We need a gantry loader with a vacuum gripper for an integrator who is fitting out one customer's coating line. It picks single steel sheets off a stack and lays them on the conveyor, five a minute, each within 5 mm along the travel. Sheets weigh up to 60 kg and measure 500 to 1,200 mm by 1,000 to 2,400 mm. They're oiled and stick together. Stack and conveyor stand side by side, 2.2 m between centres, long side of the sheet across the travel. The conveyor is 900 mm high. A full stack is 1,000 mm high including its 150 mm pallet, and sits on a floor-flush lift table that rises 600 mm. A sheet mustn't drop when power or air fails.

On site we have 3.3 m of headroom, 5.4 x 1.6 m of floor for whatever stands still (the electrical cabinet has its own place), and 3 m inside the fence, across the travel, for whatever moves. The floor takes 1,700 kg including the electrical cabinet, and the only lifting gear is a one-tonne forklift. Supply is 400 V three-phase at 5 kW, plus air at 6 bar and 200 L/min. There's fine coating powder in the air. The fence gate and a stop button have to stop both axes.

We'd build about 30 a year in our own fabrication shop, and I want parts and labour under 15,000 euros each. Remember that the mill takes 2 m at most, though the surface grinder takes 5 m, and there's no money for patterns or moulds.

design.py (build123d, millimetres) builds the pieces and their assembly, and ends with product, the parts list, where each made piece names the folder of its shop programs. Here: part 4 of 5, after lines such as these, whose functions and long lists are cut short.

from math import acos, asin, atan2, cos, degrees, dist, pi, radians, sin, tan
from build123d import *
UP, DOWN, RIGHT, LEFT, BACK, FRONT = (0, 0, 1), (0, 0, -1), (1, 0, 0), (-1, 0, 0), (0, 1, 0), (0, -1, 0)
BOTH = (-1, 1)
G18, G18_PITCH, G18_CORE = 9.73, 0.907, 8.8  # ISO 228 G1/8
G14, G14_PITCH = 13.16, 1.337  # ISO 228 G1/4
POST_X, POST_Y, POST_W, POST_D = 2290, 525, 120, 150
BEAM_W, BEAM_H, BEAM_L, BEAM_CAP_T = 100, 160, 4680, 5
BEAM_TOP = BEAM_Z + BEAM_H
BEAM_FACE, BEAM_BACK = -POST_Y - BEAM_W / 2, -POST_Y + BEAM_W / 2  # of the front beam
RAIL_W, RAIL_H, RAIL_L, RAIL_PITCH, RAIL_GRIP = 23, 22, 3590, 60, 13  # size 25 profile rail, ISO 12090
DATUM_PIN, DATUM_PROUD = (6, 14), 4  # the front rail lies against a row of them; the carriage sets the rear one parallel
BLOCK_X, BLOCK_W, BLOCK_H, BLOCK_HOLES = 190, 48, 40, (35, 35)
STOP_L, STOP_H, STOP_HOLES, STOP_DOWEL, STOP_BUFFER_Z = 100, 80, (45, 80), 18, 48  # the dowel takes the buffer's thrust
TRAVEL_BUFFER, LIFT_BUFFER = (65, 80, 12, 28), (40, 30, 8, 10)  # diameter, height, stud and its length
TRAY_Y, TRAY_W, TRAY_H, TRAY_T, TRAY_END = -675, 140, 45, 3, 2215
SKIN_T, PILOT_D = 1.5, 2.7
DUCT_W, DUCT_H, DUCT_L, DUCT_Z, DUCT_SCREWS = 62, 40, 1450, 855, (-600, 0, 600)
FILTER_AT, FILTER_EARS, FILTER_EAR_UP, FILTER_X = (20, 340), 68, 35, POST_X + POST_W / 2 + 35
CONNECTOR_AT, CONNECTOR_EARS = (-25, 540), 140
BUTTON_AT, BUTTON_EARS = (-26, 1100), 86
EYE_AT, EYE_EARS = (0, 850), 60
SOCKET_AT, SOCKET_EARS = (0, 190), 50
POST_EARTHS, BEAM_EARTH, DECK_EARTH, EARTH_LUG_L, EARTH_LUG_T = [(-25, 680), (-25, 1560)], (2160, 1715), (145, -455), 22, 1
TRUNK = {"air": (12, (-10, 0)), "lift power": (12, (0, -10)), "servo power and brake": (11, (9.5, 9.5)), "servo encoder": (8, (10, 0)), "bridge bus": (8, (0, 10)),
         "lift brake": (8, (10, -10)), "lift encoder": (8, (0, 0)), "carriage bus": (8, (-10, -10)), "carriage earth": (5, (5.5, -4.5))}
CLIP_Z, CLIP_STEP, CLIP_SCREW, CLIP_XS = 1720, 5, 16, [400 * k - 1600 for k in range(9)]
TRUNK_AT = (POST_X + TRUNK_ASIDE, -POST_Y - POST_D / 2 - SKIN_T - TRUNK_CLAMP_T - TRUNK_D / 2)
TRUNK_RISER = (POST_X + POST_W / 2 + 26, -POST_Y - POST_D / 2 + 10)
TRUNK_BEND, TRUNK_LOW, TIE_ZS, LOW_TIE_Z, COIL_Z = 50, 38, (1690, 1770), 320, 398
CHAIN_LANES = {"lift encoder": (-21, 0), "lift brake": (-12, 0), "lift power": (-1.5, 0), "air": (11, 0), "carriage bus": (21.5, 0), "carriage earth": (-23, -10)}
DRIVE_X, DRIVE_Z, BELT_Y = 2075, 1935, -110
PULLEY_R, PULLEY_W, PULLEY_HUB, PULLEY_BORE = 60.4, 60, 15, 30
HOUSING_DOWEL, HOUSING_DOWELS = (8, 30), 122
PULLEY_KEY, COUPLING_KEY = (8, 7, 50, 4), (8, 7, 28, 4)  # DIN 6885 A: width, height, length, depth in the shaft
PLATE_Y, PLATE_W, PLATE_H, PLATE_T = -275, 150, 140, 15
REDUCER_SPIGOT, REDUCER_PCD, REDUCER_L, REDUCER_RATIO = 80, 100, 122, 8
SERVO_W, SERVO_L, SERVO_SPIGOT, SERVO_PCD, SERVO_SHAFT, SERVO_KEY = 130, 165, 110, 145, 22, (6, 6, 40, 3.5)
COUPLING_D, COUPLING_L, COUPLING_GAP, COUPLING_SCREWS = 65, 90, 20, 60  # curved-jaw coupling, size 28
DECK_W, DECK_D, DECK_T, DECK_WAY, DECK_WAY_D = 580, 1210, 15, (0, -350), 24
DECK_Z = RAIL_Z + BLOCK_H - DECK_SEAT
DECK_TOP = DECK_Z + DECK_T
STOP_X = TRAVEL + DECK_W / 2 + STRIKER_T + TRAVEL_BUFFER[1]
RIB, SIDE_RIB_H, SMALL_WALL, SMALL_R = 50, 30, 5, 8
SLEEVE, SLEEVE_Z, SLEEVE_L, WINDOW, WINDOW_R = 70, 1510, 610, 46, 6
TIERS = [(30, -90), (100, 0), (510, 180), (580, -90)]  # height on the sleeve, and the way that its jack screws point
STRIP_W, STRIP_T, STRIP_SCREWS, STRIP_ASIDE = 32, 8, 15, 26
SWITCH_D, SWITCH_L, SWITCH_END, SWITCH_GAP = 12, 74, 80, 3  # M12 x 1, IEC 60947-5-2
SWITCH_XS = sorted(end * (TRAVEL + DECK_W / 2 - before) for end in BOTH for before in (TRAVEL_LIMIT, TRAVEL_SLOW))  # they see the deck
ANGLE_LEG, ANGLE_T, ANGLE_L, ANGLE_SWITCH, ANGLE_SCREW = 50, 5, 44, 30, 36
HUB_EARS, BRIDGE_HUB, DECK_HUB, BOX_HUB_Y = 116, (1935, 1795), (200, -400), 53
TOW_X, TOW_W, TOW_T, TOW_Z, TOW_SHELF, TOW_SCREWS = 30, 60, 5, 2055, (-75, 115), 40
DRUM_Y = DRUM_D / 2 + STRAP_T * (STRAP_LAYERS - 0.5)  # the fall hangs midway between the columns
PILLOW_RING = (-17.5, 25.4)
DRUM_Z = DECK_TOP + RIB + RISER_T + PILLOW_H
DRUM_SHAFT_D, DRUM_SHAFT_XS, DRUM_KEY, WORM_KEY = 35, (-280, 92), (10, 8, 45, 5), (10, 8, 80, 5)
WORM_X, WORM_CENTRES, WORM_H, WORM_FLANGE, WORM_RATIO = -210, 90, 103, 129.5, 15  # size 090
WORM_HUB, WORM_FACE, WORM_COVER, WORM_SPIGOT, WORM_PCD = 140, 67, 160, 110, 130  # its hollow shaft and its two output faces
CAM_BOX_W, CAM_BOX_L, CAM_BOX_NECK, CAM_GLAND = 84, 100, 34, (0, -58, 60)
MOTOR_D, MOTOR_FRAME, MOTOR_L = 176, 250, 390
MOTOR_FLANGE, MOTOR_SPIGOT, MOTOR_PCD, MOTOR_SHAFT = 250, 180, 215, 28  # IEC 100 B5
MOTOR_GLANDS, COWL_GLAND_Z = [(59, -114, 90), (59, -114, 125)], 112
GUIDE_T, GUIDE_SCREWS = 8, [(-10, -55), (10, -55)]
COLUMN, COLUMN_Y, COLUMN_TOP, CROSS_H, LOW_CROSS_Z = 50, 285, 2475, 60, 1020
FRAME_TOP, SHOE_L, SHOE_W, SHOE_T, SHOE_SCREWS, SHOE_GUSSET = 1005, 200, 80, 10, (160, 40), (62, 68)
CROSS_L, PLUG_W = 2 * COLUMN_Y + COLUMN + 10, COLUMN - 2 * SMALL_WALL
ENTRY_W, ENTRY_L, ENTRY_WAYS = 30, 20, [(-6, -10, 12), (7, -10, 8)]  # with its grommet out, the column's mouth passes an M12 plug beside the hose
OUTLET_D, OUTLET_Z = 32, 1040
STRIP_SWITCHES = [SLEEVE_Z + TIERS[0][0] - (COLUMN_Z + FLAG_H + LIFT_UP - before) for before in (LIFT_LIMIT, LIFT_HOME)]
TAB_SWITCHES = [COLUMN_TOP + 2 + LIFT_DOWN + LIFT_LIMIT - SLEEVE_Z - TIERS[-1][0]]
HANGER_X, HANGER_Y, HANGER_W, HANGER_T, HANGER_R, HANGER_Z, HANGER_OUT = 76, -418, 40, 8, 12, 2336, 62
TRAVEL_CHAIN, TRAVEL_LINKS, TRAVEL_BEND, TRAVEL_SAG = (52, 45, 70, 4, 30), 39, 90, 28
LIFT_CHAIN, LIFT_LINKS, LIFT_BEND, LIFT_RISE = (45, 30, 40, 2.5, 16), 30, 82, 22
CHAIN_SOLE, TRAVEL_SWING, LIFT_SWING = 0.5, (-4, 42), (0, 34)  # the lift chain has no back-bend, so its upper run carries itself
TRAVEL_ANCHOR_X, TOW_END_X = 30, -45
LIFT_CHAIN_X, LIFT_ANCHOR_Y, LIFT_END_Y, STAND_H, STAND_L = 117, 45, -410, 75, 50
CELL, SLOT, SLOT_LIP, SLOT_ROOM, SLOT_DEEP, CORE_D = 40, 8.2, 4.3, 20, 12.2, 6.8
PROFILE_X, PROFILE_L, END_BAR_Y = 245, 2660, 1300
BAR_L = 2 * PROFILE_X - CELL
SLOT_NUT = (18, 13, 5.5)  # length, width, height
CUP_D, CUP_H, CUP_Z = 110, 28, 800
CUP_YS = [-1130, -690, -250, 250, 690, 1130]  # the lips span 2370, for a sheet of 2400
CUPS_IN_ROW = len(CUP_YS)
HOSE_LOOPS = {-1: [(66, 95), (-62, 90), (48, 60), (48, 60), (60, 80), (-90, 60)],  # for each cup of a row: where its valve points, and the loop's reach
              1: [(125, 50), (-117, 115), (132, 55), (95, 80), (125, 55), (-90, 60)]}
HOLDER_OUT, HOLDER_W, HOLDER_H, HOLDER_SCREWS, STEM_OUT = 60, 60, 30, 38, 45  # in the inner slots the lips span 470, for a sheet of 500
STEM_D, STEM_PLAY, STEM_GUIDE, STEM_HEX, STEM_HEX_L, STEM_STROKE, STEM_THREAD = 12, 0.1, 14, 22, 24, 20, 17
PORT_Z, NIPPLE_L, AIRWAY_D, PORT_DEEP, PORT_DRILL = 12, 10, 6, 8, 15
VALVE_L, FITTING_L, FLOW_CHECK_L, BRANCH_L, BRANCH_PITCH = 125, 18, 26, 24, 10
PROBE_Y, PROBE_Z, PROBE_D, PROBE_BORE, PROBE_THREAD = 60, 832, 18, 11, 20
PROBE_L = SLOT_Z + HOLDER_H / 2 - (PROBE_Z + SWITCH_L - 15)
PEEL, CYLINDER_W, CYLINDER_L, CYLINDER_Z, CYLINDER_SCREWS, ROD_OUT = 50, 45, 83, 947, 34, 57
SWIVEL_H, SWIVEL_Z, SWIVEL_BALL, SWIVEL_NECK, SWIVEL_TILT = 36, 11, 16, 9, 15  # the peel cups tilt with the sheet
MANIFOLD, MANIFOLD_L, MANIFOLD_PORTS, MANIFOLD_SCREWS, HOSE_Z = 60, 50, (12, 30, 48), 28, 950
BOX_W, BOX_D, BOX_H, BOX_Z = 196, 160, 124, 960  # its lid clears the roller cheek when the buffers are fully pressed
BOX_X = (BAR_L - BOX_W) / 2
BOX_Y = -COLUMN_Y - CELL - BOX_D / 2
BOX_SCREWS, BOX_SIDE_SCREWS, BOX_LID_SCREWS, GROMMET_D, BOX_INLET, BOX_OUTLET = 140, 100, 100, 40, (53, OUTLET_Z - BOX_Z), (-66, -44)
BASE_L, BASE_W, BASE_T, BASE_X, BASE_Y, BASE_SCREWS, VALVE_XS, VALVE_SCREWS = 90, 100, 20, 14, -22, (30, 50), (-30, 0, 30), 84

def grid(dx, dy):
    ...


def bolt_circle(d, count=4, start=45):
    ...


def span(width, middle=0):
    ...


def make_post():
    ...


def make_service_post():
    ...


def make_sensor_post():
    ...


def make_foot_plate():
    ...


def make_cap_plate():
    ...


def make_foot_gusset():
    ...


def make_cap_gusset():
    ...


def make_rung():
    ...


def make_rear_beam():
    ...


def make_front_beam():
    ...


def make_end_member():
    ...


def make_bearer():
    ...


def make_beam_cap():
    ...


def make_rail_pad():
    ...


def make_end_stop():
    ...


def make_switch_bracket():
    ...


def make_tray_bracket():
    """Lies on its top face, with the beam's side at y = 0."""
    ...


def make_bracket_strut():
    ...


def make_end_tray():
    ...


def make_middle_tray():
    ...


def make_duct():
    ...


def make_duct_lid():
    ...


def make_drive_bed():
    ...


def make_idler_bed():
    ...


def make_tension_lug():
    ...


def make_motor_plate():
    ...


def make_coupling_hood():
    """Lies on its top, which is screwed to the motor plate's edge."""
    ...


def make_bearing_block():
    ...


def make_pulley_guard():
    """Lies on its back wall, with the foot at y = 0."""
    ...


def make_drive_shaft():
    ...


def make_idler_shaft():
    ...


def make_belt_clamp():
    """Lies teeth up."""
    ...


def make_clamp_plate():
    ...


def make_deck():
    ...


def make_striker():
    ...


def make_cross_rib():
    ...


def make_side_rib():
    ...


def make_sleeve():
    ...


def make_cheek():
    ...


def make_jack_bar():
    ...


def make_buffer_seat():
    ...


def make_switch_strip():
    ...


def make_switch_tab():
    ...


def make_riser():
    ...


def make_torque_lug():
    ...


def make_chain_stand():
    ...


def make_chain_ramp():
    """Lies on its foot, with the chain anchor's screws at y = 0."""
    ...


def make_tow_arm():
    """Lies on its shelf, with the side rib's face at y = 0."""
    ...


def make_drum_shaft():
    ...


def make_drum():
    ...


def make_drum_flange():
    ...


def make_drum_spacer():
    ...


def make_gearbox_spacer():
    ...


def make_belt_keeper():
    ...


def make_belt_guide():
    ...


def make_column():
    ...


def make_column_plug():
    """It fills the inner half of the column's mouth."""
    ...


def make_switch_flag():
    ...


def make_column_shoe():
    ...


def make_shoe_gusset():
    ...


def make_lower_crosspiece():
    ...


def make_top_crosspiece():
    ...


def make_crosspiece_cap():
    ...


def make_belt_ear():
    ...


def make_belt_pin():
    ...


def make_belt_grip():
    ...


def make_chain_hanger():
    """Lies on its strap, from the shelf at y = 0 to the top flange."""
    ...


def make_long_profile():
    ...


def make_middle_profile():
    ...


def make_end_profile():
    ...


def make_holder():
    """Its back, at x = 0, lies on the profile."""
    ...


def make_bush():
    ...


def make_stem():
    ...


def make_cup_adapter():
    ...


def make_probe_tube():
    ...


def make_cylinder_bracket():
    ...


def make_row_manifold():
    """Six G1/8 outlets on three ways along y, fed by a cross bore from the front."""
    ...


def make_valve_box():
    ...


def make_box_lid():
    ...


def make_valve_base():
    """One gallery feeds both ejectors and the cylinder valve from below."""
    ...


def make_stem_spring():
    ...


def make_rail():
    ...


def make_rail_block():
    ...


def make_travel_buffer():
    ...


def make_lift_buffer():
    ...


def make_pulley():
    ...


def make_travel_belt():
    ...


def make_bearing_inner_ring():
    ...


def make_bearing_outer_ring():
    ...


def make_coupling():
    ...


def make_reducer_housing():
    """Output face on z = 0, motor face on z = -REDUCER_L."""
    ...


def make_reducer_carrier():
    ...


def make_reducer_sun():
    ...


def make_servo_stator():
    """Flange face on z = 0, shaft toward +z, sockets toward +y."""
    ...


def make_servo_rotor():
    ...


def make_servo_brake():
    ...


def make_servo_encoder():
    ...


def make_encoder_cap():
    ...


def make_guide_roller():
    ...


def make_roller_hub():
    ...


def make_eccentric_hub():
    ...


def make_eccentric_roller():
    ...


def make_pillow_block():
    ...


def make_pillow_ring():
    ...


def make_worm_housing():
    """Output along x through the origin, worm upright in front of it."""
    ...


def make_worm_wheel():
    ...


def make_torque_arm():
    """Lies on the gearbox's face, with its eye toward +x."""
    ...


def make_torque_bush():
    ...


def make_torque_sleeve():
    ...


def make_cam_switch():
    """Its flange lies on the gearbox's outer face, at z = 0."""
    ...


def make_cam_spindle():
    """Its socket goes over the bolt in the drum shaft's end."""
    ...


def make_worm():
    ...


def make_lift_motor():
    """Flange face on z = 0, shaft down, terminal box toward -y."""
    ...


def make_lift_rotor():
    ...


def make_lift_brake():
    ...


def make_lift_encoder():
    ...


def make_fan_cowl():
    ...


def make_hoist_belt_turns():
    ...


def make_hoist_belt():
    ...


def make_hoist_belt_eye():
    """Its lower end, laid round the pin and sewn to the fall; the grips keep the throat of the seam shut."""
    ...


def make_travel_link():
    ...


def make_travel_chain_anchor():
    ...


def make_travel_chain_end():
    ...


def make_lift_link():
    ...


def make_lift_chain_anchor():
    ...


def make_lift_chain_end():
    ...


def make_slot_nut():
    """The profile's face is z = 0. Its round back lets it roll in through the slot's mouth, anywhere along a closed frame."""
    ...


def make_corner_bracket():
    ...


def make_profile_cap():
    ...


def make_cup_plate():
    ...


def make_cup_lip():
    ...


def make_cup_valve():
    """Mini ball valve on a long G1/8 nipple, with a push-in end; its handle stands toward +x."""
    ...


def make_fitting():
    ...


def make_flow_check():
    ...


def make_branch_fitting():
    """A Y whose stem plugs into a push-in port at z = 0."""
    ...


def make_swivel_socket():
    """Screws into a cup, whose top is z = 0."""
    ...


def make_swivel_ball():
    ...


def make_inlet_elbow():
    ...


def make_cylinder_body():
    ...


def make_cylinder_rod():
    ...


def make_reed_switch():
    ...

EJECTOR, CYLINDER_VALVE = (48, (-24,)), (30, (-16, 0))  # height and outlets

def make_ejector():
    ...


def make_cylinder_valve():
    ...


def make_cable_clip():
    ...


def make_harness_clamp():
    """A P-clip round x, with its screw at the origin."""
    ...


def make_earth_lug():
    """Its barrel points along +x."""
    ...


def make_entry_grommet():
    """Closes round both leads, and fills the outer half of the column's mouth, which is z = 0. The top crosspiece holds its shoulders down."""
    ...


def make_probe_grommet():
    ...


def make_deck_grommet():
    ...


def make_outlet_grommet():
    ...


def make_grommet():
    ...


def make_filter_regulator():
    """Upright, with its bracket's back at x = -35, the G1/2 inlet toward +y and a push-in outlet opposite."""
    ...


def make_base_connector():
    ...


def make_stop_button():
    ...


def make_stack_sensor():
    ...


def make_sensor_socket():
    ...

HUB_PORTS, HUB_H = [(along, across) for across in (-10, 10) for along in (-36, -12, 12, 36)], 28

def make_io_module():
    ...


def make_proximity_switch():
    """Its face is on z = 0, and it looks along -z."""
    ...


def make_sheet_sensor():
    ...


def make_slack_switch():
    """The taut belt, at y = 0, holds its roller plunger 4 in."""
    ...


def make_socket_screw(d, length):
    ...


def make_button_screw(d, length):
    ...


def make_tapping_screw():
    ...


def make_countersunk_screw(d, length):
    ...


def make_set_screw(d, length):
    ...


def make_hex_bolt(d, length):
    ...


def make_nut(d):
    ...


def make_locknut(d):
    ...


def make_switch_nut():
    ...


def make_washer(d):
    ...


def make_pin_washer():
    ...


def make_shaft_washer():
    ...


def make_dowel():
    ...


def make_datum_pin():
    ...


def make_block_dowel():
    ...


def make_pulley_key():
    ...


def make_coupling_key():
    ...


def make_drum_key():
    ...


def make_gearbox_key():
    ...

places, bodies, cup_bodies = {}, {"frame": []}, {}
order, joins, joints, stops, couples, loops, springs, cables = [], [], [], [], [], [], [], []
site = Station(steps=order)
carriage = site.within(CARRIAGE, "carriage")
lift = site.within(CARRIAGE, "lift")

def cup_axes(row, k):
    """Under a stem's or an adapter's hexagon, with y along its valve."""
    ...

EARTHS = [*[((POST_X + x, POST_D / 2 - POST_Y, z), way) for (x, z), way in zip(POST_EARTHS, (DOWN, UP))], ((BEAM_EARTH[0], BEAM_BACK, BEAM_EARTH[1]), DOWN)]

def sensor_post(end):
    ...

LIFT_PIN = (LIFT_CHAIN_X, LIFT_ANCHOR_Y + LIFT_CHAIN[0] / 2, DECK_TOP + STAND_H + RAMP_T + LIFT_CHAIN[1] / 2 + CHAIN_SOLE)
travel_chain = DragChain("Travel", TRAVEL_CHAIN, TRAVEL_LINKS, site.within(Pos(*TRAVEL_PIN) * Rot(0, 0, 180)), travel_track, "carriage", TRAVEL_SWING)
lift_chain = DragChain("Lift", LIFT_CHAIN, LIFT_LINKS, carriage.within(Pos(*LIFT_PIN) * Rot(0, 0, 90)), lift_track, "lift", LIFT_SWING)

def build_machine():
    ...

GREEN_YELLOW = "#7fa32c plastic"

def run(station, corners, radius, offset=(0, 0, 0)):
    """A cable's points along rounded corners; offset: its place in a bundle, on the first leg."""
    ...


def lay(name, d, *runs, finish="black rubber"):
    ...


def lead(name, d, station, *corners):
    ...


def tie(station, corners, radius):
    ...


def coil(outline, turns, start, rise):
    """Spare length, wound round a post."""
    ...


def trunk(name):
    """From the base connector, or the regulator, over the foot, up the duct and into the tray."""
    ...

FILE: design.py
def wire_frame():
    post = site.within(Pos(POST_X, -POST_Y, 0))
    x, y, duct = POST_W / 2 + 3.5, POST_D / 2 + 3.5, (DUCT_W / 2 + 7, POST_D / 2 + DUCT_H + 8)
    girth = [(x, y), (-x, y), (-x, -y), (-duct[0], -duct[1]), (duct[0], -duct[1]), (x, -y)]
    wraps = coil(girth, 6, COIL_Z, 8)
    lead("pressure switch", 6, post, (x + 10, 40, FILTER_AT[1] + 25), (x + 10, 40, 390), *wraps, (x, y, 446), (2, y + 3, 448), (2, y + 3, CONNECTOR_AT[1] - 60))
    lead("stop circuit", 7, post, (0, y + 6, CONNECTOR_AT[1] + 60), (0, y + 6, BUTTON_AT[1] - 34))
    low, high, beam = [Vector(at) + Vector(way) * EARTH_LUG_L + Vector(0, 3, 0) for at, way in EARTHS]
    terminal = Vector(low.X, low.Y + 12, CONNECTOR_AT[1] + 60)
    for corners in ([terminal, terminal + (0, 0, 20), low - (0, 0, 12), low], [high, high + (0, 0, 26), (beam.X, high.Y, high.Z + 26), beam - (0, 0, 30), beam]):
        lay("earth wire", 5, run(site, corners, 16), finish=GREEN_YELLOW)
    out, plug = -y - 7, SOCKET_AT[1]
    straight = [(x, -35, COIL_Z - 2), (x, -35, plug), (x, out, plug), (12, out, plug)]
    slung = [(x, -y - 5, COIL_Z - 30), (x - 10, -y - 5, 140), (-x - 1, -y - 3, 132), (-x - 1, 0, 132), (-x - 1, y + 2, 100), (-10, y + 2, 62), (-10, y + 22, 28),
             (-x - 6, y + 8, 88), (-x - 8, 0, 129), (-x - 8, -y - 10, 120), (0, -y - 65, plug), (0, -y - 28, plug)]
    for end, turns, tail in ((-1, 14, straight), (1, 5, slung)):
        top = COIL_Z + 9 * turns
        lead("stack sensor", 6, site.within(sensor_post(end)), (16, out, EYE_AT[1] - 24), (16, out, top + 8), *coil([(x, -y), (x, y), (-x, y), (-x, -y)], turns, top, -9), (x, -y, COIL_Z), *tail)
    r = 19.6
    for at in [(TRUNK_AT[0], TRAY_Y, z) for z in TIE_ZS] + [(*TRUNK_RISER, LOW_TIE_Z)]:
        tie(site.within(Pos(*at)), [(r, 0), (r, r), (-r, r), (-r, -r), (r, -r), (r, 0)], r)
    under = COIL_Z - 5
    tie(post, [(0, y, under), *[(*corner, under) for corner in girth[1:] + girth[:1]], (0, y, under)], 16)
    tie(site.within(sensor_post(1)), [(-x - 4, y + 4, COIL_Z + 48), (-x - 4, y + 4, COIL_Z), (-x, -40, COIL_Z - 105)], 16)
    tail = PLATE_Y - REDUCER_L - SERVO_L
    for name, x, y in (("servo power and brake", DRIVE_X + 85, tail + 30), ("servo encoder", DRIVE_X + 63, tail - 16)):
        d, (high, across) = TRUNK[name]
        lane = (TRAY_Y + across, BEAM_TOP + 24 + high)
        corners = [(TRAY_END - 12, *lane), (x - 18, *lane), (x + 4 * d, y - 5 * d, DRIVE_Z), (x + 4 * d, y, DRIVE_Z), (x, y, DRIVE_Z)]
        lay(name, d, trunk(name), run(site, corners, 3.2 * d))
    ports = [(BRIDGE_HUB[0] + along, BEAM_BACK + HUB_H, BRIDGE_HUB[1] + across) for along, across in HUB_PORTS]
    (x, y, z), lane = ports[7], TRAY_Y + 36
    gap = STOP_X + STOP_L + 14  # between the end stop and the servo
    corners = [(TRAY_END - 130, lane, BEAM_TOP + 12), (gap, lane, BEAM_TOP + 12), (gap, lane, BEAM_TOP + 70), (gap, y + 35, BEAM_TOP + 25), (x, y + 35, z), (x, y, z)]
    lay("bridge bus", 8, trunk("bridge bus"), run(site, corners, 26))
    for k, (at, (x, y, z)) in enumerate(zip(SWITCH_XS, ports[3::-1])):
        low, wall = CLIP_Z + CLIP_STEP * (k - 1), BEAM_BACK + 3
        along = [(at + 50, wall, low), (x - 60, wall, low)] if x - at > 200 else []
        lead("travel switch", 5, site, (at, BEAM_BACK + ANGLE_SWITCH, DECK_Z - SWITCH_GAP - SWITCH_END), (at, BEAM_BACK + ANGLE_SWITCH, low), *along, (x, y + 25, low), (x, y + 25, z), (x, y, z))


def to_carriage(name, *onward):
    """Along the tray, through the travel chain and over the tow arm; onward: corners on the carriage."""
    (d, (layer, _)), (across, high) = TRUNK[name], CHAIN_LANES[name]
    y, floor, z = TRAY_Y - across, BEAM_TOP + TRAY_T + d / 2 + 0.3, TOW_Z + TRAVEL_CHAIN[1] / 2 + CHAIN_SOLE - high
    along = [(x, y - high, floor - high) for x in (TRAY_END - 450 - 28 * layer, TRAVEL_ANCHOR_X + 200)]
    return [*trunk(name), *run(site, along, 0), *travel_chain.lane(across, high),
            *run(carriage, [(TOW_X - 10, y, z), (onward[0][0], y, z), *onward], 3.3 * d)]


def to_valve_box(d, across, way, outlet_x, *onward):
    """Through the lift chain, into the top crosspiece and down the front column."""
    x, y, z, top = LIFT_CHAIN_X - across, way[1] - COLUMN_Y, HANGER_Z + LIFT_CHAIN[1] / 2 + CHAIN_SOLE, COLUMN_TOP + 44
    out, shelf = LIFT_END_Y - 85 + across, z + 82 - across
    back, swerve = -COLUMN_Y + PLUG_W / 2 - 7, COLUMN_TOP - 300 + 15 * across
    corners = [(x, LIFT_END_Y - 40, z), (x, out, z), (x, out, shelf), (way[0], out + 118, shelf), (way[0], out + 118, top),
               (way[0], y, top), (way[0], y, swerve), (outlet_x, back, swerve - 100), (outlet_x, back, OUTLET_Z), (outlet_x, onward[0][1], OUTLET_Z), *onward]
    return lift_chain.lane(across, 0) + run(lift, corners, 3.1 * d)


def box_port(k):
    along, across = HUB_PORTS[k]
    return BOX_X + along, BOX_Y + BOX_HUB_Y - across, BOX_Z + SKIN_T + HUB_H


def wire_carriage():
    over, motor = DECK_TOP + RIB + 9, Vector(WORM_X, DRUM_Y - WORM_CENTRES, DRUM_Z + WORM_FLANGE)
    crossing = lambda k: [(80 + 12 * k, -505 + 12 * k, over), (-124 + 12 * k, -505 + 12 * k, over)]
    x, y, z = motor + Vector(0, -MOTOR_D / 2 - 9, MOTOR_FRAME + COWL_GLAND_Z)
    lay("lift encoder", 8, to_carriage("lift encoder", *crossing(0), (-124, y - 70, DECK_TOP + 8), (-124, y - 70, z - 140), (x, y - 45, z), (x, y, z)))
    for k, (name, gland) in enumerate(zip(("lift brake", "lift power"), MOTOR_GLANDS), 1):
        (x, y, z), lane = motor + Vector(gland), crossing(k)[1][0]
        lay(name, TRUNK[name][0], to_carriage(name, *crossing(k), (lane, y - 35, DECK_TOP + 8), (lane, y - 35, DRUM_Z), (lane, y, z), (x, y, z)))
    ramp = lambda x: [(x, -50, DECK_TOP + 7), (x, -18, LIFT_PIN[2]), (x, 12, LIFT_PIN[2])]  # behind the travel belt
    x, y, inlet = BOX_X + BASE_X + BASE_L / 2 + 15, BOX_Y + BASE_Y, BOX_Y + BOX_INLET[0]
    lay("air hose", 12, to_carriage("air", (116, -480, DECK_TOP + 7), *ramp(LIFT_CHAIN_X - 6)),
        to_valve_box(12, 6, ENTRY_WAYS[0], 5, (x, inlet, OUTLET_Z), (x, y, OUTLET_Z), (x, y, BOX_Z + SKIN_T + BASE_T / 2 + 26)))
    ports = [(DECK_HUB[0] + along, DECK_HUB[1] - across, DECK_TOP + HUB_H) for along, across in HUB_PORTS]
    into = lambda k, high: [(*ports[k][:2], high), ports[k]]
    lay("carriage bus", 8, to_carriage("carriage bus", (130, -560, over + 40), *into(4, over + 5)))
    x, y = DECK_EARTH[0], DECK_EARTH[1] - EARTH_LUG_L
    lay("earth wire", 5, to_carriage("carriage earth", (x, y - 75, over), (x, y - 40, DECK_TOP + 3), (x, y, DECK_TOP + 3)), finish=GREEN_YELLOW)
    x, y, z = box_port(4)
    lay("gripper bus", 8, run(carriage, [*into(0, over + 22)[::-1], (ports[0][0], -300, DECK_TOP + 7), *ramp(LIFT_CHAIN_X + 7)], 26),
        to_valve_box(8, -7, ENTRY_WAYS[1], -7, (x, y - 1, OUTLET_Z), (x, y, z)))
    for k, drop in enumerate(STRIP_SWITCHES):
        y, z, high = -COLUMN_Y - SHOE_W / 2 - SWITCH_GAP - SWITCH_END, SLEEVE_Z + TIERS[0][0] - drop, over + 14 + 7 * k
        way = (DECK_WAY[0] + 3 - 6 * k, DECK_WAY[1])
        lead("lift switch", 5, carriage, (-STRIP_ASIDE, y, z), (-STRIP_ASIDE, y - 20 - 6 * k, z), (-STRIP_ASIDE - 6 * k, y - 20, SLEEVE_Z + 70), (*way, SLEEVE_Z + 200), (*way, high), *into(1 + k, high))
    y, z = CROSS_L / 2 + BEAM_CAP_T + SWITCH_GAP + SWITCH_END, SLEEVE_Z + TIERS[-1][0] + TAB_SWITCHES[0]
    lead("lift switch", 5, carriage, (0, y, z), (0, y + 25, z), (0, y + 25, over), (110, y + 25, over), (ports[3][0], y, DECK_TOP + 3), (ports[3][0], -300, DECK_TOP + 3), *into(3, over + 8))
    z = DECK_TOP + GUIDE_T + 8
    lead("slack switch", 5, carriage, (0, -69, z), (0, -150, z), (0, -215, over), (ports[7][0] + 30, -215, over), *into(7, over))
    x, y, lane = WORM_X - WORM_FACE - CAM_GLAND[2], DRUM_Y + CAM_GLAND[1], -460
    lead("cam switch", 5, carriage, (x, y, DRUM_Z), (x, y - 40, DRUM_Z), (WORM_X - 50, -110, DECK_TOP + 3), (WORM_X - 50, lane, DECK_TOP + 3), (-150, lane, over + 6),
         (ports[5][0], lane, over + 6), *into(5, over + 6))


def wire_cup_frame():
    """Every second cup hangs on the other row's manifold, so each circuit has three cups a side and holds the sheet level by itself."""
    for row in BOTH:
        for k, y in enumerate(CUP_YS):
            cup, side = lift.within(cup_axes(row, k), cup_bodies[row, k]), 1 if y > 0 else -1
            tip, reach, port = STEM_HEX / 2 + VALVE_L, HOSE_LOOPS[row][k][1], side * (MANIFOLD_L / 2 + FLOW_CHECK_L)
            lane = row * (BAR_L / 2 - MANIFOLD_PORTS[min(k, CUPS_IN_ROW - 1 - k)])
            start, turn = [(cup_axes(row, k) * Pos(0, out, PORT_Z)).position for out in (tip, tip + reach)]
            under = [(lane, turn.Y + (turn.Y - start.Y) / 4, HOSE_Z - 55)] if abs(turn.X) > BAR_L / 2 else []
            rise = under[0][1] if under else turn.Y
            onward = [(lane, port, HOSE_Z)]
            if k % 2:
                across, low = side * COLUMN_Y + 10 * k + 5 * row - 20, HOSE_Z - 15 - 5 * row  # under a middle profile
                onward = [(lane, across, low), (-lane, across, low), (-lane, port + side * 60, HOSE_Z), (-lane, port, HOSE_Z)]
            through = run(lift, [start, turn, *under, (lane, rise, HOSE_Z), *onward], 120)
            through[0][0] = cup.body
            lay("cup hose", 8, through)
    (x, y), top = (BOX_X + BOX_OUTLET[0], BOX_Y + BOX_OUTLET[1]), BOX_Z + SKIN_T + BASE_T
    valves = [(BOX_X + BASE_X + at, BOX_Y + BASE_Y) for at in VALVE_XS]
    down = lambda spot, high, low: [(x + spot[0], y + spot[1], high), (x + spot[0], y + spot[1], low)]  # through the floor's grommet
    for k, ((vx, vy), height) in enumerate(zip(valves, (CYLINDER_VALVE[0], EJECTOR[0], EJECTOR[0]))):
        px, py, pz = box_port(5 + k)
        lead("valve", 4, lift, (vx, vy + 33, top + height + 4), (px, py, top + height + 4), (px, py, pz))
    for row, (vx, vy), spot, high in ((1, valves[1], (-2, -10), 86), (-1, valves[2], (-11, -4), 98)):
        vy, inlet = vy + EJECTOR[1][0], row * (BAR_L / 2 - MANIFOLD - FITTING_L)
        lead("vacuum hose", 8, lift, (vx, vy, top + EJECTOR[0] + 10), (vx, vy, top + high), *down(spot, top + high, BOX_Z - 72), (x + spot[0], 0, HOSE_Z), (inlet, 0, HOSE_Z))
    below, end = FRAME_TOP - 2 * CELL - 3.5, CUP_YS[-1]
    for row, spots in ((1, [(12, -5), (11, 6), (-4, 13)]), (-1, [(-3, 2), (4, 8), (-11, 8)])):
        cx, along = row * (PROFILE_X + CELL / 2 + STEM_OUT), lambda k, off: [(row * (PROFILE_X + 8 - 8 * k), -330 + 30 * k, below), (row * (PROFILE_X + 8 - 8 * k), end - off, below)]
        for k, (outlet, z) in enumerate(zip(CYLINDER_VALVE[1], (CYLINDER_Z + CYLINDER_L - 12, CYLINDER_Z + 12))):
            vx, vy, mouth = valves[0][0] - row * BRANCH_PITCH / 2, valves[0][1] + outlet, top + CYLINDER_VALVE[0] + 10 + BRANCH_L
            high = mouth + 23 - 3.5 * row
            lead("cylinder hose", 6, lift, (vx, vy, mouth), (vx, vy, high), *down(spots[k], high, below - 8), *along(k, 430 - 50 * k),
                 (cx, end - 350 + 50 * k, below), (cx, end - 270 + 30 * k, z), (cx, end - CYLINDER_W / 2 - 14, z))
        (px, py, pz), reed = box_port(1 - row), cx + CYLINDER_W / 2 + 2
        high = pz + 26 - 6 * row
        lead("reed switches", 4, lift, (px, py, pz), (px, py, high), (x + spots[2][0], py, high), *down(spots[2], high, below), *along(2, 100),
             (reed + 2, end - 60, below - 8), (reed + 2, end - 45, CYLINDER_Z + CYLINDER_L + 20), (reed, end, CYLINDER_Z + CYLINDER_L + 20), (reed, end, CYLINDER_Z + PEEL + 28))
        lead("reed switches", 4, lift, (reed, end, CYLINDER_Z + PEEL + 6), (reed, end, CYLINDER_Z + 28))
    (px, py, pz), cx = box_port(3), PROFILE_X + CELL / 2 + STEM_OUT
    lead("sheet sensor", 5, lift, (px, py, pz), (px, py, pz + 38), (x + 6, py, pz + 38), (x + 6, py, pz + 66), *down((6, -1), pz + 66, BOX_Z - 62), (130, PROBE_Y, HOSE_Z - 25),
         (130, PROBE_Y, FRAME_TOP + 20), (cx, PROBE_Y, FRAME_TOP + 20), (cx, PROBE_Y, PROBE_Z + SWITCH_END))


def lay_cables():
    wire_frame()
    wire_carriage()
    wire_cup_frame()
    return cables

# ---------------------------------------------------------------- the pieces

GREY, ORANGE, BLACK, WHITE = "#c4c8cb paint", "#e9593a paint", "#25272b paint", "#ecebe8 paint"
S235, DC01, C45, TURNING, ALUMINIUM = "mild steel S235", "steel DC01", "steel C45", "free-cutting steel 11SMnPb30", "aluminium 6061-T6"
MADE = [
    (S235, GREY, "Post, Service post, Sensor post, Foot plate, Cap plate, Foot gusset, Cap gusset, Rung, Front beam, Rear beam, End member, Bearer, Beam cap, "
                 "Rail pad, End stop, Drive bed, Idler bed, Tension lug, Motor plate, Bearing block"),
    (S235, ORANGE, "Deck, Cross rib, Side rib, Sleeve, Cheek, Jack bar, Buffer seat, Riser, Striker, Torque lug, Chain stand, End tray, Middle tray"),
    (S235, BLACK, "Tray bracket, Bracket strut, Switch bracket, Switch strip, Switch tab, Tow arm, Column, Column plug, Column shoe, Shoe gusset, "
                  "Lower crosspiece, Top crosspiece, Crosspiece cap, Belt ear, Belt grip, Chain hanger, Chain ramp, Switch flag"),
    (S235, "blackened steel", "Drum, Drum flange, Belt keeper, Clamp plate"),
    (C45, "blackened steel", "Drive shaft, Idler shaft, Drum shaft, Belt pin"),
    (TURNING, "nickel steel", "Stem"),
    (TURNING, "zinc steel", "Cup adapter, Drum spacer, Gearbox spacer, Probe tube"),
    (DC01, "#a4a7a6 paint", "Duct, Duct lid"),
    (DC01, GREY, "Pulley guard, Coupling hood"),
    (DC01, WHITE, "Valve box, Box lid"),
    ("aluminium 6063-T6", "aluminium", "Long profile, Middle profile, End profile"),
    (ALUMINIUM, "aluminium", "Holder, Cylinder bracket, Row manifold, Valve base, Belt clamp"),
    ("phosphor bronze", "bronze", "Bush"),
    ("stainless steel 304", "stainless steel", "Stem spring"),
    ("acetal (POM)", "white plastic", "Belt guide"),
]


def thread(d, pitch, start, way, depth, male=False):
    return {"male": male, "d": d, "pitch": pitch, "from": list(start), "to": list(Vector(start) + Vector(way) * depth)}


def bought(name, material, finish, grams=None, threads=()):
    return {"bought": name, "material": material, "finish": finish, **({"grams": grams} if grams else {}), **({"threads": list(threads)} if threads else {})}


REDUCER = "planetary reducer PLE120, 8:1, 120 N m, sealed"
SERVO = "AC servo motor 130 flange, 400 V 1500 W, 7.2 N m at 2000 rpm, with 13 N m spring-applied brake, 24 V, and absolute encoder"
GEARBOX = "worm gearbox NMRV 090, 15:1, IEC 100 B5 input, 35 hollow shaft"
BRAKE_MOTOR = "three-phase brake motor 100L-4 B5, 400 V 2200 W, 1430 rpm, with 32 N m spring-applied brake, thermistors and 1024-line encoder"
ROLLER = "polyurethane guide roller 50 x 38 with two sealed ball bearings and span tube"
ECCENTRIC_ROLLER = "polyurethane guide roller 50 x 38 with two sealed ball bearings and eccentric span tube, 1.5 throw"
TORQUE_ARM = "torque arm for size 090, 200 centres, with bonded rubber bush"
CAM_SWITCH = "geared rotary cam switch 24 V, 2:1, two adjustable cams, flanged for size 090"
SWIVEL = "sealed ball joint for suction cups, G1/4, 15 degrees each way"
PILLOW = "pillow block bearing UCP207"
CYLINDER = "compact air cylinder 32 x 50, double acting, with two reed switches"
CUP = "flat suction cup 110, NBR on aluminium, G1/4"
WIDE_CHAIN = "drag chain 37 x 54 inside, pitch 52, with pivoting end brackets and strain relief"
NARROW_CHAIN = "drag chain 25 x 30 inside, pitch 45, self-supporting, with pivoting end brackets and strain relief"
BARREL_M12 = [thread(SWITCH_D, 1, (0, 0, 0), UP, SWITCH_L, True)]
NIPPLE_G18 = [thread(G18, G18_PITCH, (0, 0, 0), DOWN, 6, True)]
BOUGHT = {
    "Rail": bought(f"linear guide rail HGR25 x {RAIL_L}", "bearing steel 100Cr6", "steel"),
    "Rail block": bought("linear guide ball block HGH25CA with wipers", "bearing steel 100Cr6", "steel", 510, [thread(6, 1, (x, y, BLOCK_H), DOWN, 8) for x, y in grid(*BLOCK_HOLES)]),
    "Travel buffer": bought("cellular polyurethane buffer 65 x 80 on a steel plate with M12 stud, 240 J in 60 of stroke", "TPU", "black rubber", 260, [thread(12, 1.75, (0, 0, 0), DOWN, TRAVEL_BUFFER[3], True)]),
    "Lift buffer": bought("cellular polyurethane buffer 40 x 30 on a steel plate with M8 stud, 35 J in 20 of stroke", "TPU", "black rubber", 45, [thread(8, 1.25, (0, 0, 0), DOWN, LIFT_BUFFER[3], True)]),
    "Pulley": bought("timing pulley 48-8M-50, flanged, 30 H7 keyed bore", C45, "blackened steel", None, [thread(8, 1.25, (0, 30, (PULLEY_W + PULLEY_HUB) / 2), FRONT, 15)]),
    "Travel belt": bought("timing belt HTD 8M-50, polyurethane with steel cords, 8660 long", "TPU", "black rubber", 2900),
    "Bearing inner ring": {"bought": "BEARING 6205"},
    "Bearing outer ring": {"bought": "BEARING 6205"},
    "Coupling": bought("curved-jaw coupling 65 x 90, 160 N m, 25 H7 keyed bores", C45, "steel", 1700, [thread(8, 1.25, (0, COUPLING_D / 2, z), FRONT, 20) for z in span(COUPLING_SCREWS)]),
    "Reducer housing": bought(REDUCER, C45, BLACK, 5200, [*[thread(10, 1.5, (x, y, 0), DOWN, 18) for x, y in bolt_circle(REDUCER_PCD)], *[thread(8, 1.25, (x, y, -REDUCER_L), UP, 18) for x, y in bolt_circle(SERVO_PCD)]]),
    "Reducer carrier": bought(REDUCER, C45, "steel", 1800),
    "Reducer sun": bought(REDUCER, C45, "steel", 600),
    "Servo stator": bought(SERVO, ALUMINIUM, BLACK, 5600),
    "Servo rotor": bought(SERVO, C45, "steel", 2500),
    "Servo brake": bought(SERVO, S235, "blackened steel", 1400),
    "Servo encoder": bought(SERVO, "PBT-GF30", "green plastic", 60),
    "Encoder cap": bought(SERVO, ALUMINIUM, BLACK, 140),
    "Guide roller": bought(ROLLER, "PA6", "#4a3a28 plastic", 130),
    "Roller hub": bought(ROLLER, C45, "zinc steel", 90),
    "Eccentric roller": bought(ECCENTRIC_ROLLER, "PA6", "#4a3a28 plastic", 130),
    "Eccentric hub": bought(ECCENTRIC_ROLLER, C45, "zinc steel", 110),
    "Pillow block": bought(PILLOW, "cast iron", "#3d5a52 paint", 1150),
    "Pillow ring": bought(PILLOW, "bearing steel 100Cr6", "steel", 400, [thread(8, 1.25, (0, 23.8, PILLOW_RING[1] - 5), FRONT, 6.3)]),
    "Worm housing": bought(GEARBOX, "aluminium A380", "#45484a paint", 8000, [*[thread(10, 1.5, (side * WORM_FACE, y, z), (-side, 0, 0), 18) for side in BOTH for y, z in bolt_circle(WORM_PCD)], *[thread(12, 1.75, (x, y - WORM_CENTRES, WORM_FLANGE), DOWN, 18) for x, y in bolt_circle(MOTOR_PCD)]]),
    "Worm wheel": bought(GEARBOX, "phosphor bronze", "bronze", 3400),
    "Worm": bought(GEARBOX, "case-hardening steel 16MnCr5", "steel", 1600),
    "Torque arm": bought(TORQUE_ARM, S235, "zinc steel"),
    "Torque bush": bought(TORQUE_ARM, "rubber NR", "black rubber"),
    "Torque sleeve": bought(TORQUE_ARM, S235, "zinc steel"),
    "Cam switch": bought(CAM_SWITCH, "PA6-GF30", "dark grey plastic", 550),
    "Cam spindle": bought(CAM_SWITCH, C45, "steel", 150),
    "Lift motor": bought(BRAKE_MOTOR, "aluminium A380", "#c2c9d0 paint", 18000),
    "Lift rotor": bought(BRAKE_MOTOR, C45, "steel", 8500),
    "Lift brake": bought(BRAKE_MOTOR, S235, "blackened steel", 4000),
    "Lift encoder": bought(BRAKE_MOTOR, ALUMINIUM, "black plastic", 250),
    "Fan cowl": bought(BRAKE_MOTOR, DC01, "#c2c9d0 paint", 1000),
    **{f"Hoist belt{part}": bought("polyester webbing tape for hoists 50 x 2, 30 kN, 2650 long, with a sewn eye", "fabric", "#f0684a plastic") for part in ("", " turns", " eye")},
    **{f"Travel {part}": bought(WIDE_CHAIN, "PA6-GF30", "black plastic") for part in ("link", "chain anchor", "chain end")},
    **{f"Lift {part}": bought(NARROW_CHAIN, "PA6-GF30", "black plastic") for part in ("link", "chain anchor", "chain end")},
    "Slot nut": bought("roll-in T-slot nut M8 with spring ball, for slot 8", C45, "zinc steel", None, [thread(8, 1.25, (0, 0, -SLOT_LIP), DOWN, SLOT_NUT[2])]),
    "Corner bracket": bought("corner bracket 40 x 40 for slot 8", "zinc", BLACK),
    "Profile cap": bought("end cap 40 x 80 for slot 8", "PA6", "black plastic"),
    "Cup plate": bought(CUP, ALUMINIUM, "aluminium", None, [thread(G14, G14_PITCH, (0, 0, CUP_H), DOWN, 12)]),
    "Cup lip": bought(CUP, "rubber NBR", "#4b4c4e plastic"),
    "Cup valve": bought("mini ball valve, long G1/8 nipple to 8 push-in", "brass CW617N", "black plastic", 70, NIPPLE_G18),
    "Fitting": bought("push-in fitting G1/8 to 8", "brass C360", "chrome", 12, NIPPLE_G18),
    "Flow check": bought("vacuum flow check, G1/8 to 8 push-in, which shuts off an open cup", "brass C360", "chrome", 20, NIPPLE_G18),
    "Branch fitting": bought("push-in Y fitting, 6 stem to two 6 tubes", "PBT-GF30", "black plastic", 6),
    "Swivel socket": bought(SWIVEL, "brass C360", "chrome", None, [thread(G14, G14_PITCH, (0, 0, 0), DOWN, NIPPLE_L, True)]),
    "Swivel ball": bought(SWIVEL, C45, "zinc steel", None, [thread(G14, G14_PITCH, (0, 0, SWIVEL_H), DOWN, NIPPLE_L + 1)]),
    "Inlet elbow": bought("push-in swivel elbow G1/8 to 12", "brass C360", "black plastic", 25, NIPPLE_G18),
    "Cylinder body": bought(CYLINDER, ALUMINIUM, "#55585a paint", 270, [thread(6, 1, (x, y, 0), UP, 12) for x, y in grid(CYLINDER_SCREWS, CYLINDER_SCREWS)]),
    "Cylinder rod": bought(CYLINDER, C45, "chrome", 130, [thread(8, 1.25, (0, 0, -ROD_OUT), UP, 14)]),
    "Reed switch": bought(CYLINDER, "PA6", "black plastic", 5),
    "Ejector": bought("compact vacuum ejector 24 V 3 W, 90 L/min, with normally open suction valve, blow-off and check valves, filter and vacuum switch", "PBT-GF30", "dark grey plastic", 280),
    "Cylinder valve": bought("5/3 solenoid valve, centre exhausted, 24 V 2 W, for a sub-base", ALUMINIUM, "aluminium", 170),
    "Cable clip": bought("screw-on cable clip for three 5 mm leads", "PA6", "black plastic"),
    "Harness clamp": bought("coated steel P-clip for 38, M6 fixing", DC01, "black plastic"),
    "Earth lug": bought("crimp ring terminal for 6 mm2, M6 hole", "copper", "zinc steel"),
    "Entry grommet": bought("split cable entry grommet 40 x 20, for a 12 and an 8 lead", "rubber EPDM", "black rubber"),
    "Deck grommet": bought("plug-in grommet, 24 hole, 12 bore", "rubber EPDM", "black rubber"),
    "Outlet grommet": bought("split plug-in grommet, 32 hole, 27 bore", "rubber EPDM", "black rubber"),
    "Probe grommet": bought("plug-in grommet, 11 hole, 5 cable", "rubber EPDM", "black rubber"),
    "Grommet": bought("open grommet for a 40 hole", "rubber EPDM", "black rubber"),
    "Filter regulator": bought("air filter regulator G1/2 with lockable shut-off and dump valve, gauge, pressure switch and bracket", "aluminium A380", "#55574f paint", 750),
    "Base connector": bought("heavy-duty modular connector, size 16, 400 V 16 A, in a surface housing with earth terminal", "aluminium A380", "grey paint", 650),
    "Stop button": bought("emergency stop button, two NC contacts, 24 V, in its case", "PC", "#d8281c plastic", 190),
    "Stack sensor": bought("photoelectric sensor 24 V, diffuse, 2 m", "ABS", "black plastic", 60),
    "Sensor socket": bought("M12 socket in a surface housing", "PA6", "black plastic", 30),
    "IO module": bought("fieldbus I/O module 24 V, eight M12 ports, IP67", "PBT-GF30", "dark grey plastic", 180),
    "Proximity switch": bought("inductive proximity switch M12 x 1, 24 V, 4 mm", "brass C360", "chrome", 35, BARREL_M12),
    "Sheet sensor": bought("photoelectric sensor M12 x 1, 24 V, background suppression, 2 to 50 mm", "brass C360", "chrome", 35, BARREL_M12),
    "Slack switch": bought("limit switch 24 V with roller plunger, 1.7 to trip and 5.6 overtravel", "zinc", "dark grey paint", 90),
    "Switch nut": {"bought": "ISO4035 M12x1"},
    "Tapping screw": {"bought": "TAPPING 3.5x6.5"},
    "Dowel": {"bought": "ISO2338 10x40"},
    "Datum pin": {"bought": "ISO2338 {}x{}".format(*DATUM_PIN)},
    "Block dowel": {"bought": "ISO2338 {}x{}".format(*HOUSING_DOWEL)},
    "Shaft washer": bought("extra large washer ISO 7094 M12", S235, "zinc steel"),
    "Pin washer": bought("hardened clamping washer DIN 6340 M10", C45, "blackened steel"),
    **{name: bought("parallel key DIN 6885 A {} x {} x {}".format(*key), C45, "steel")
       for name, key in (("Pulley key", PULLEY_KEY), ("Coupling key", COUPLING_KEY), ("Drum key", DRUM_KEY), ("Gearbox key", WORM_KEY))},
}
STANDARDS = {"Socket screw": "ISO4762", "Button screw": "ISO7380", "Countersunk screw": "ISO10642", "Set screw": "ISO4026", "Hex bolt": "ISO4017",
             "Nut": "ISO4032", "Locknut": "ISO10511", "Washer": "ISO7089"}
PIECES = {name: {"folder": name.lower().replace(" ", "_"), "material": material, "finish": finish} for material, finish, names in MADE for name in names.split(", ")} | BOUGHT
PIECES["Switch bracket"]["threads"] = [thread(SWITCH_D, 1, (ANGLE_SWITCH, 0, 0), BACK, ANGLE_T)]
PIECES["Switch strip"]["threads"] = [thread(SWITCH_D, 1, (STRIP_ASIDE, y, 0), UP, STRIP_T) for y in STRIP_SWITCHES]
PIECES["Switch tab"]["threads"] = [thread(SWITCH_D, 1, (0, y, 0), UP, STRIP_T) for y in TAB_SWITCHES]
PIECES["Probe tube"]["threads"] = [thread(SWITCH_D, 1, (0, 0, HOLDER_H - PROBE_L), UP, PROBE_THREAD)]


def entry(name):
    kind, _, size = name.rpartition(" ")
    return PIECES.get(name) or {"bought": f"{STANDARDS[kind]} {size}"}


def work_cycle():
    """Down onto the stack, grip, peel, lift, travel, set down on the conveyor, and rise again."""
    pick, carry, drop, conveyor = -200, 300, 50, -2080
    stems = lambda mm: {f"stem {k + 1}": mm for k in range(len(places["Stem"]))}
    peel = lambda mm: {"peel 1": mm, "peel 2": mm}
    return [*lift_chain.roll(0, pick, 70, 300), {"move": {**stems(16), **peel(16)}, "seconds": 0.3}, {"move": {**stems(0), **peel(PEEL)}, "seconds": 0.4},
            *lift_chain.roll(pick, carry, 70, 450), {"move": peel(0), "seconds": 0.3}, *travel_chain.roll(0, conveyor, 2 * TRAVEL_CHAIN[0], 1000),
            *lift_chain.roll(carry, drop, 70, 350), {"move": {**stems(16), **peel(16)}, "seconds": 0.25}, {"move": {**stems(0), **peel(0)}, "seconds": 0.25},
            *lift_chain.roll(drop, carry, 70, 450)]


if __name__ == "__main__":
    build_machine()
    copies = lambda name, piece: [place * piece for place in places[name]]
    assembly = Compound(children=[
        *copies("Post", make_post()),  # Post
        *copies("Foot plate", make_foot_plate()),  # Foot plate
        *copies("Cap plate", make_cap_plate()),  # Cap plate
        *copies("Foot gusset", make_foot_gusset()),  # Foot gusset
        *copies("Cap gusset", make_cap_gusset()),  # Cap gusset
        *copies("Rung", make_rung()),  # Rung
        *copies("Sensor post", make_sensor_post()),  # Sensor post
        *copies("Service post", make_service_post()),  # Service post
        *copies("Front beam", make_front_beam()),  # Front beam
        *copies("End member", make_end_member()),  # End member
        *copies("Bearer", make_bearer()),  # Bearer
        *copies("Rear beam", make_rear_beam()),  # Rear beam
        *copies("Beam cap", make_beam_cap()),  # Beam cap
        *copies("Rail pad", make_rail_pad()),  # Rail pad
        *copies("Idler bed", make_idler_bed()),  # Idler bed
        *copies("Tension lug", make_tension_lug()),  # Tension lug
        *copies("Drive bed", make_drive_bed()),  # Drive bed
        *copies("Motor plate", make_motor_plate()),  # Motor plate
        *copies("Dowel", make_dowel()),  # Dowel
        *copies("Datum pin", make_datum_pin()),  # Datum pin
        *copies("Rail", make_rail()),  # Rail
        *copies("Switch bracket", make_switch_bracket()),  # Switch bracket
        *copies("Proximity switch", make_proximity_switch()),  # Proximity switch
        *copies("Switch nut", make_switch_nut()),  # Switch nut
        *copies("Cable clip", make_cable_clip()),  # Cable clip
        *copies("IO module", make_io_module()),  # IO module
        *copies("Deck", make_deck()),  # Deck
        *copies("Sleeve", make_sleeve()),  # Sleeve
        *copies("Cross rib", make_cross_rib()),  # Cross rib
        *copies("Side rib", make_side_rib()),  # Side rib
        *copies("Striker", make_striker()),  # Striker
        *copies("Torque lug", make_torque_lug()),  # Torque lug
        *copies("Chain stand", make_chain_stand()),  # Chain stand
        *copies("Riser", make_riser()),  # Riser
        *copies("Cheek", make_cheek()),  # Cheek
        *copies("Jack bar", make_jack_bar()),  # Jack bar
        *copies("Buffer seat", make_buffer_seat()),  # Buffer seat
        *copies("Roller hub", make_roller_hub()),  # Roller hub
        *copies("Guide roller", make_guide_roller()),  # Guide roller
        *copies("Eccentric hub", make_eccentric_hub()),  # Eccentric hub
        *copies("Eccentric roller", make_eccentric_roller()),  # Eccentric roller
        *copies("Lift buffer", make_lift_buffer()),  # Lift buffer
        *copies("Rail block", make_rail_block()),  # Rail block
        *copies("End stop", make_end_stop()),  # End stop
        *copies("Travel buffer", make_travel_buffer()),  # Travel buffer
        *copies("Drum shaft", make_drum_shaft()),  # Drum shaft
        *copies("Drum key", make_drum_key()),  # Drum key
        *copies("Drum", make_drum()),  # Drum
        *copies("Belt keeper", make_belt_keeper()),  # Belt keeper
        *copies("Drum flange", make_drum_flange()),  # Drum flange
        *copies("Drum spacer", make_drum_spacer()),  # Drum spacer
        *copies("Pillow ring", make_pillow_ring()),  # Pillow ring
        *copies("Pillow block", make_pillow_block()),  # Pillow block
        *copies("Gearbox spacer", make_gearbox_spacer()),  # Gearbox spacer
        *copies("Gearbox key", make_gearbox_key()),  # Gearbox key
        *copies("Worm housing", make_worm_housing()),  # Worm housing
        *copies("Worm wheel", make_worm_wheel()),  # Worm wheel
        *copies("Worm", make_worm()),  # Worm
        *copies("Torque arm", make_torque_arm()),  # Torque arm
        *copies("Torque bush", make_torque_bush()),  # Torque bush
        *copies("Torque sleeve", make_torque_sleeve()),  # Torque sleeve
        *copies("Shaft washer", make_shaft_washer()),  # Shaft washer
        *copies("Cam switch", make_cam_switch()),  # Cam switch
        *copies("Cam spindle", make_cam_spindle()),  # Cam spindle
        *copies("Lift motor", make_lift_motor()),  # Lift motor
        *copies("Lift rotor", make_lift_rotor()),  # Lift rotor
        *copies("Lift brake", make_lift_brake()),  # Lift brake
        *copies("Lift encoder", make_lift_encoder()),  # Lift encoder
        *copies("Fan cowl", make_fan_cowl()),  # Fan cowl
        *copies("Lower crosspiece", make_lower_crosspiece()),  # Lower crosspiece
        *copies("Column", make_column()),  # Column
        *copies("Column shoe", make_column_shoe()),  # Column shoe
        *copies("Column plug", make_column_plug()),  # Column plug
        *copies("Shoe gusset", make_shoe_gusset()),  # Shoe gusset
        *copies("Belt ear", make_belt_ear()),  # Belt ear
        *copies("Switch flag", make_switch_flag()),  # Switch flag
        *copies("Belt pin", make_belt_pin()),  # Belt pin
        *copies("Pin washer", make_pin_washer()),  # Pin washer
        *copies("Top crosspiece", make_top_crosspiece()),  # Top crosspiece

        *copies("Crosspiece cap", make_crosspiece_cap()),  # Crosspiece cap
        *copies("Entry grommet", make_entry_grommet()),  # Entry grommet
        *copies("Outlet grommet", make_outlet_grommet()),  # Outlet grommet
        *copies("Deck grommet", make_deck_grommet()),  # Deck grommet
        *copies("Chain hanger", make_chain_hanger()),  # Chain hanger
        *copies("Belt guide", make_belt_guide()),  # Belt guide
        *copies("Slack switch", make_slack_switch()),  # Slack switch
        *copies("Hoist belt turns", make_hoist_belt_turns()),  # Hoist belt turns
        *copies("Hoist belt", make_hoist_belt()),  # Hoist belt
        *copies("Hoist belt eye", make_hoist_belt_eye()),  # Hoist belt eye
        *copies("Belt grip", make_belt_grip()),  # Belt grip
        *copies("Reducer housing", make_reducer_housing()),  # Reducer housing
        *copies("Reducer carrier", make_reducer_carrier()),  # Reducer carrier
        *copies("Reducer sun", make_reducer_sun()),  # Reducer sun
        *copies("Servo stator", make_servo_stator()),  # Servo stator
        *copies("Servo rotor", make_servo_rotor()),  # Servo rotor
        *copies("Servo brake", make_servo_brake()),  # Servo brake
        *copies("Servo encoder", make_servo_encoder()),  # Servo encoder
        *copies("Encoder cap", make_encoder_cap()),  # Encoder cap
        *copies("Drive shaft", make_drive_shaft()),  # Drive shaft
        *copies("Pulley key", make_pulley_key()),  # Pulley key
        *copies("Pulley", make_pulley()),  # Pulley
        *copies("Bearing inner ring", make_bearing_inner_ring()),  # Bearing inner ring
        *copies("Bearing outer ring", make_bearing_outer_ring()),  # Bearing outer ring
        *copies("Bearing block", make_bearing_block()),  # Bearing block
        *copies("Coupling key", make_coupling_key()),  # Coupling key
        *copies("Coupling", make_coupling()),  # Coupling
        *copies("Block dowel", make_block_dowel()),  # Block dowel
        *copies("Coupling hood", make_coupling_hood()),  # Coupling hood
        *copies("Idler shaft", make_idler_shaft()),  # Idler shaft
        *copies("Pulley guard", make_pulley_guard()),  # Pulley guard
        *copies("Belt clamp", make_belt_clamp()),  # Belt clamp
        *copies("Travel belt", make_travel_belt()),  # Travel belt
        *copies("Clamp plate", make_clamp_plate()),  # Clamp plate
        *copies("Long profile", make_long_profile()),  # Long profile
        *copies("Slot nut", make_slot_nut()),  # Slot nut
        *copies("Profile cap", make_profile_cap()),  # Profile cap
        *copies("Middle profile", make_middle_profile()),  # Middle profile
        *copies("End profile", make_end_profile()),  # End profile
        *copies("Corner bracket", make_corner_bracket()),  # Corner bracket
        *copies("Holder", make_holder()),  # Holder
        *copies("Bush", make_bush()),  # Bush
        *copies("Stem spring", make_stem_spring()),  # Stem spring
        *copies("Stem", make_stem()),  # Stem
        *copies("Cup plate", make_cup_plate()),  # Cup plate
        *copies("Cup lip", make_cup_lip()),  # Cup lip
        *copies("Cup valve", make_cup_valve()),  # Cup valve
        *copies("Cylinder bracket", make_cylinder_bracket()),  # Cylinder bracket
        *copies("Reed switch", make_reed_switch()),  # Reed switch
        *copies("Cylinder body", make_cylinder_body()),  # Cylinder body
        *copies("Cylinder rod", make_cylinder_rod()),  # Cylinder rod
        *copies("Cup adapter", make_cup_adapter()),  # Cup adapter
        *copies("Swivel ball", make_swivel_ball()),  # Swivel ball
        *copies("Swivel socket", make_swivel_socket()),  # Swivel socket
        *copies("Row manifold", make_row_manifold()),  # Row manifold
        *copies("Fitting", make_fitting()),  # Fitting
        *copies("Flow check", make_flow_check()),  # Flow check
        *copies("Probe tube", make_probe_tube()),  # Probe tube
        *copies("Sheet sensor", make_sheet_sensor()),  # Sheet sensor
        *copies("Probe grommet", make_probe_grommet()),  # Probe grommet
        *copies("Valve box", make_valve_box()),  # Valve box
        *copies("Grommet", make_grommet()),  # Grommet
        *copies("Valve base", make_valve_base()),  # Valve base
        *copies("Inlet elbow", make_inlet_elbow()),  # Inlet elbow
        *copies("Cylinder valve", make_cylinder_valve()),  # Cylinder valve
        *copies("Branch fitting", make_branch_fitting()),  # Branch fitting
        *copies("Ejector", make_ejector()),  # Ejector
        *copies("Box lid", make_box_lid()),  # Box lid
        *copies("Tapping screw", make_tapping_screw()),  # Tapping screw
        *copies("Tray bracket", make_tray_bracket()),  # Tray bracket
        *copies("Bracket strut", make_bracket_strut()),  # Bracket strut
        *copies("Middle tray", make_middle_tray()),  # Middle tray
        *copies("End tray", make_end_tray()),  # End tray
        *copies("Switch strip", make_switch_strip()),  # Switch strip
        *copies("Switch tab", make_switch_tab()),  # Switch tab
        *copies("Tow arm", make_tow_arm()),  # Tow arm
        *copies("Chain ramp", make_chain_ramp()),  # Chain ramp
        *copies("Duct", make_duct()),  # Duct
        *copies("Harness clamp", make_harness_clamp()),  # Harness clamp
        *copies("Duct lid", make_duct_lid()),  # Duct lid
        *copies("Filter regulator", make_filter_regulator()),  # Filter regulator
        *copies("Base connector", make_base_connector()),  # Base connector
        *copies("Stop button", make_stop_button()),  # Stop button
        *copies("Earth lug", make_earth_lug()),  # Earth lug
        *copies("Stack sensor", make_stack_sensor()),  # Stack sensor
        *copies("Sensor socket", make_sensor_socket()),  # Sensor socket
        *copies("Travel chain anchor", make_travel_chain_anchor()),  # Travel chain anchor
        *copies("Travel link", make_travel_link()),  # Travel link
        *copies("Travel chain end", make_travel_chain_end()),  # Travel chain end
        *copies("Lift chain anchor", make_lift_chain_anchor()),  # Lift chain anchor
        *copies("Lift link", make_lift_link()),  # Lift link
        *copies("Lift chain end", make_lift_chain_end()),  # Lift chain end
        *copies("Button screw M5x10", make_button_screw(5, 10)),  # Button screw M5x10
        *copies("Button screw M5x12", make_button_screw(5, 12)),  # Button screw M5x12
        *copies("Button screw M5x16", make_button_screw(5, 16)),  # Button screw M5x16
        *copies("Button screw M6x10", make_button_screw(6, 10)),  # Button screw M6x10
        *copies("Button screw M6x16", make_button_screw(6, 16)),  # Button screw M6x16
        *copies("Button screw M8x16", make_button_screw(8, 16)),  # Button screw M8x16
        *copies("Button screw M8x60", make_button_screw(8, 60)),  # Button screw M8x60
        *copies("Countersunk screw M5x12", make_countersunk_screw(5, 12)),  # Countersunk screw M5x12
        *copies("Countersunk screw M6x20", make_countersunk_screw(6, 20)),  # Countersunk screw M6x20
        *copies("Hex bolt M12x30", make_hex_bolt(12, 30)),  # Hex bolt M12x30
        *copies("Hex bolt M16x50", make_hex_bolt(16, 50)),  # Hex bolt M16x50
        *copies("Hex bolt M16x60", make_hex_bolt(16, 60)),  # Hex bolt M16x60
        *copies("Hex bolt M6x45", make_hex_bolt(6, 45)),  # Hex bolt M6x45
        *copies("Hex bolt M8x12", make_hex_bolt(8, 12)),  # Hex bolt M8x12
        *copies("Hex bolt M8x16", make_hex_bolt(8, 16)),  # Hex bolt M8x16
        *copies("Hex bolt M8x45", make_hex_bolt(8, 45)),  # Hex bolt M8x45
        *copies("Locknut M10", make_locknut(10)),  # Locknut M10
        *copies("Locknut M4", make_locknut(4)),  # Locknut M4
        *copies("Locknut M8", make_locknut(8)),  # Locknut M8
        *copies("Nut M16", make_nut(16)),  # Nut M16
        *copies("Nut M5", make_nut(5)),  # Nut M5
        *copies("Nut M6", make_nut(6)),  # Nut M6
        *copies("Nut M8", make_nut(8)),  # Nut M8
        *copies("Set screw M8x16", make_set_screw(8, 16)),  # Set screw M8x16
        *copies("Set screw M8x20", make_set_screw(8, 20)),  # Set screw M8x20
        *copies("Set screw M8x6", make_set_screw(8, 6)),  # Set screw M8x6
        *copies("Socket screw M10x100", make_socket_screw(10, 100)),  # Socket screw M10x100
        *copies("Socket screw M10x20", make_socket_screw(10, 20)),  # Socket screw M10x20
        *copies("Socket screw M10x30", make_socket_screw(10, 30)),  # Socket screw M10x30
        *copies("Socket screw M10x35", make_socket_screw(10, 35)),  # Socket screw M10x35
        *copies("Socket screw M10x55", make_socket_screw(10, 55)),  # Socket screw M10x55
        *copies("Socket screw M10x90", make_socket_screw(10, 90)),  # Socket screw M10x90
        *copies("Socket screw M12x30", make_socket_screw(12, 30)),  # Socket screw M12x30
        *copies("Socket screw M12x40", make_socket_screw(12, 40)),  # Socket screw M12x40
        *copies("Socket screw M4x12", make_socket_screw(4, 12)),  # Socket screw M4x12
        *copies("Socket screw M4x16", make_socket_screw(4, 16)),  # Socket screw M4x16
        *copies("Socket screw M5x35", make_socket_screw(5, 35)),  # Socket screw M5x35
        *copies("Socket screw M6x20", make_socket_screw(6, 20)),  # Socket screw M6x20
        *copies("Socket screw M8x20", make_socket_screw(8, 20)),  # Socket screw M8x20
        *copies("Socket screw M8x25", make_socket_screw(8, 25)),  # Socket screw M8x25
        *copies("Socket screw M8x35", make_socket_screw(8, 35)),  # Socket screw M8x35
        *copies("Socket screw M8x45", make_socket_screw(8, 45)),  # Socket screw M8x45
        *copies("Socket screw M8x70", make_socket_screw(8, 70)),  # Socket screw M8x70
        *copies("Washer M10", make_washer(10)),  # Washer M10
        *copies("Washer M12", make_washer(12)),  # Washer M12
        *copies("Washer M6", make_washer(6)),  # Washer M6
    ])
    first_cup = lift.within(cup_axes(-1, 0))
    product = {
        "name": "Gantry sheet loader with vacuum gripper",
        "yearly": 30,
        "pieces": {name: entry(name) for name in places},
        "bodies": bodies,
        "joins": joins,  # all welds are MAG; pipe threads have sealant, and screws on what moves have threadlocker or a locknut
        "joints": joints,
        "stops": stops,
        # The drum's radius goes from 74 to 77 as the belt winds on, but is taken at its middle
        "couples": couples,
        "loops": loops,
        "springs": springs,
        "slings": [["Hoist belt-1", "carriage", "lift"]],
        "drives": [
            {"joint": "travel", "by": ["Servo stator-1", "Servo rotor-1"], "rated": 890, "peak": 1950, "speed": 1500, "brake": True},  # 7.2 N m x 8 x 0.95 at 61.1; peak limited to the reducer's 120 N m
            {"joint": "lift", "by": ["Lift motor-1", "Lift rotor-1"], "rated": 2450, "peak": 3700, "speed": 750, "brake": True},  # 14.7 N m x 15 x 0.84 at 75
            *[{"joint": f"peel {k}", "by": [f"Cylinder body-{k}", f"Cylinder rod-{k}"], "rated": 360, "peak": 480, "speed": 200} for k in (1, 2)],  # 6 bar
        ],
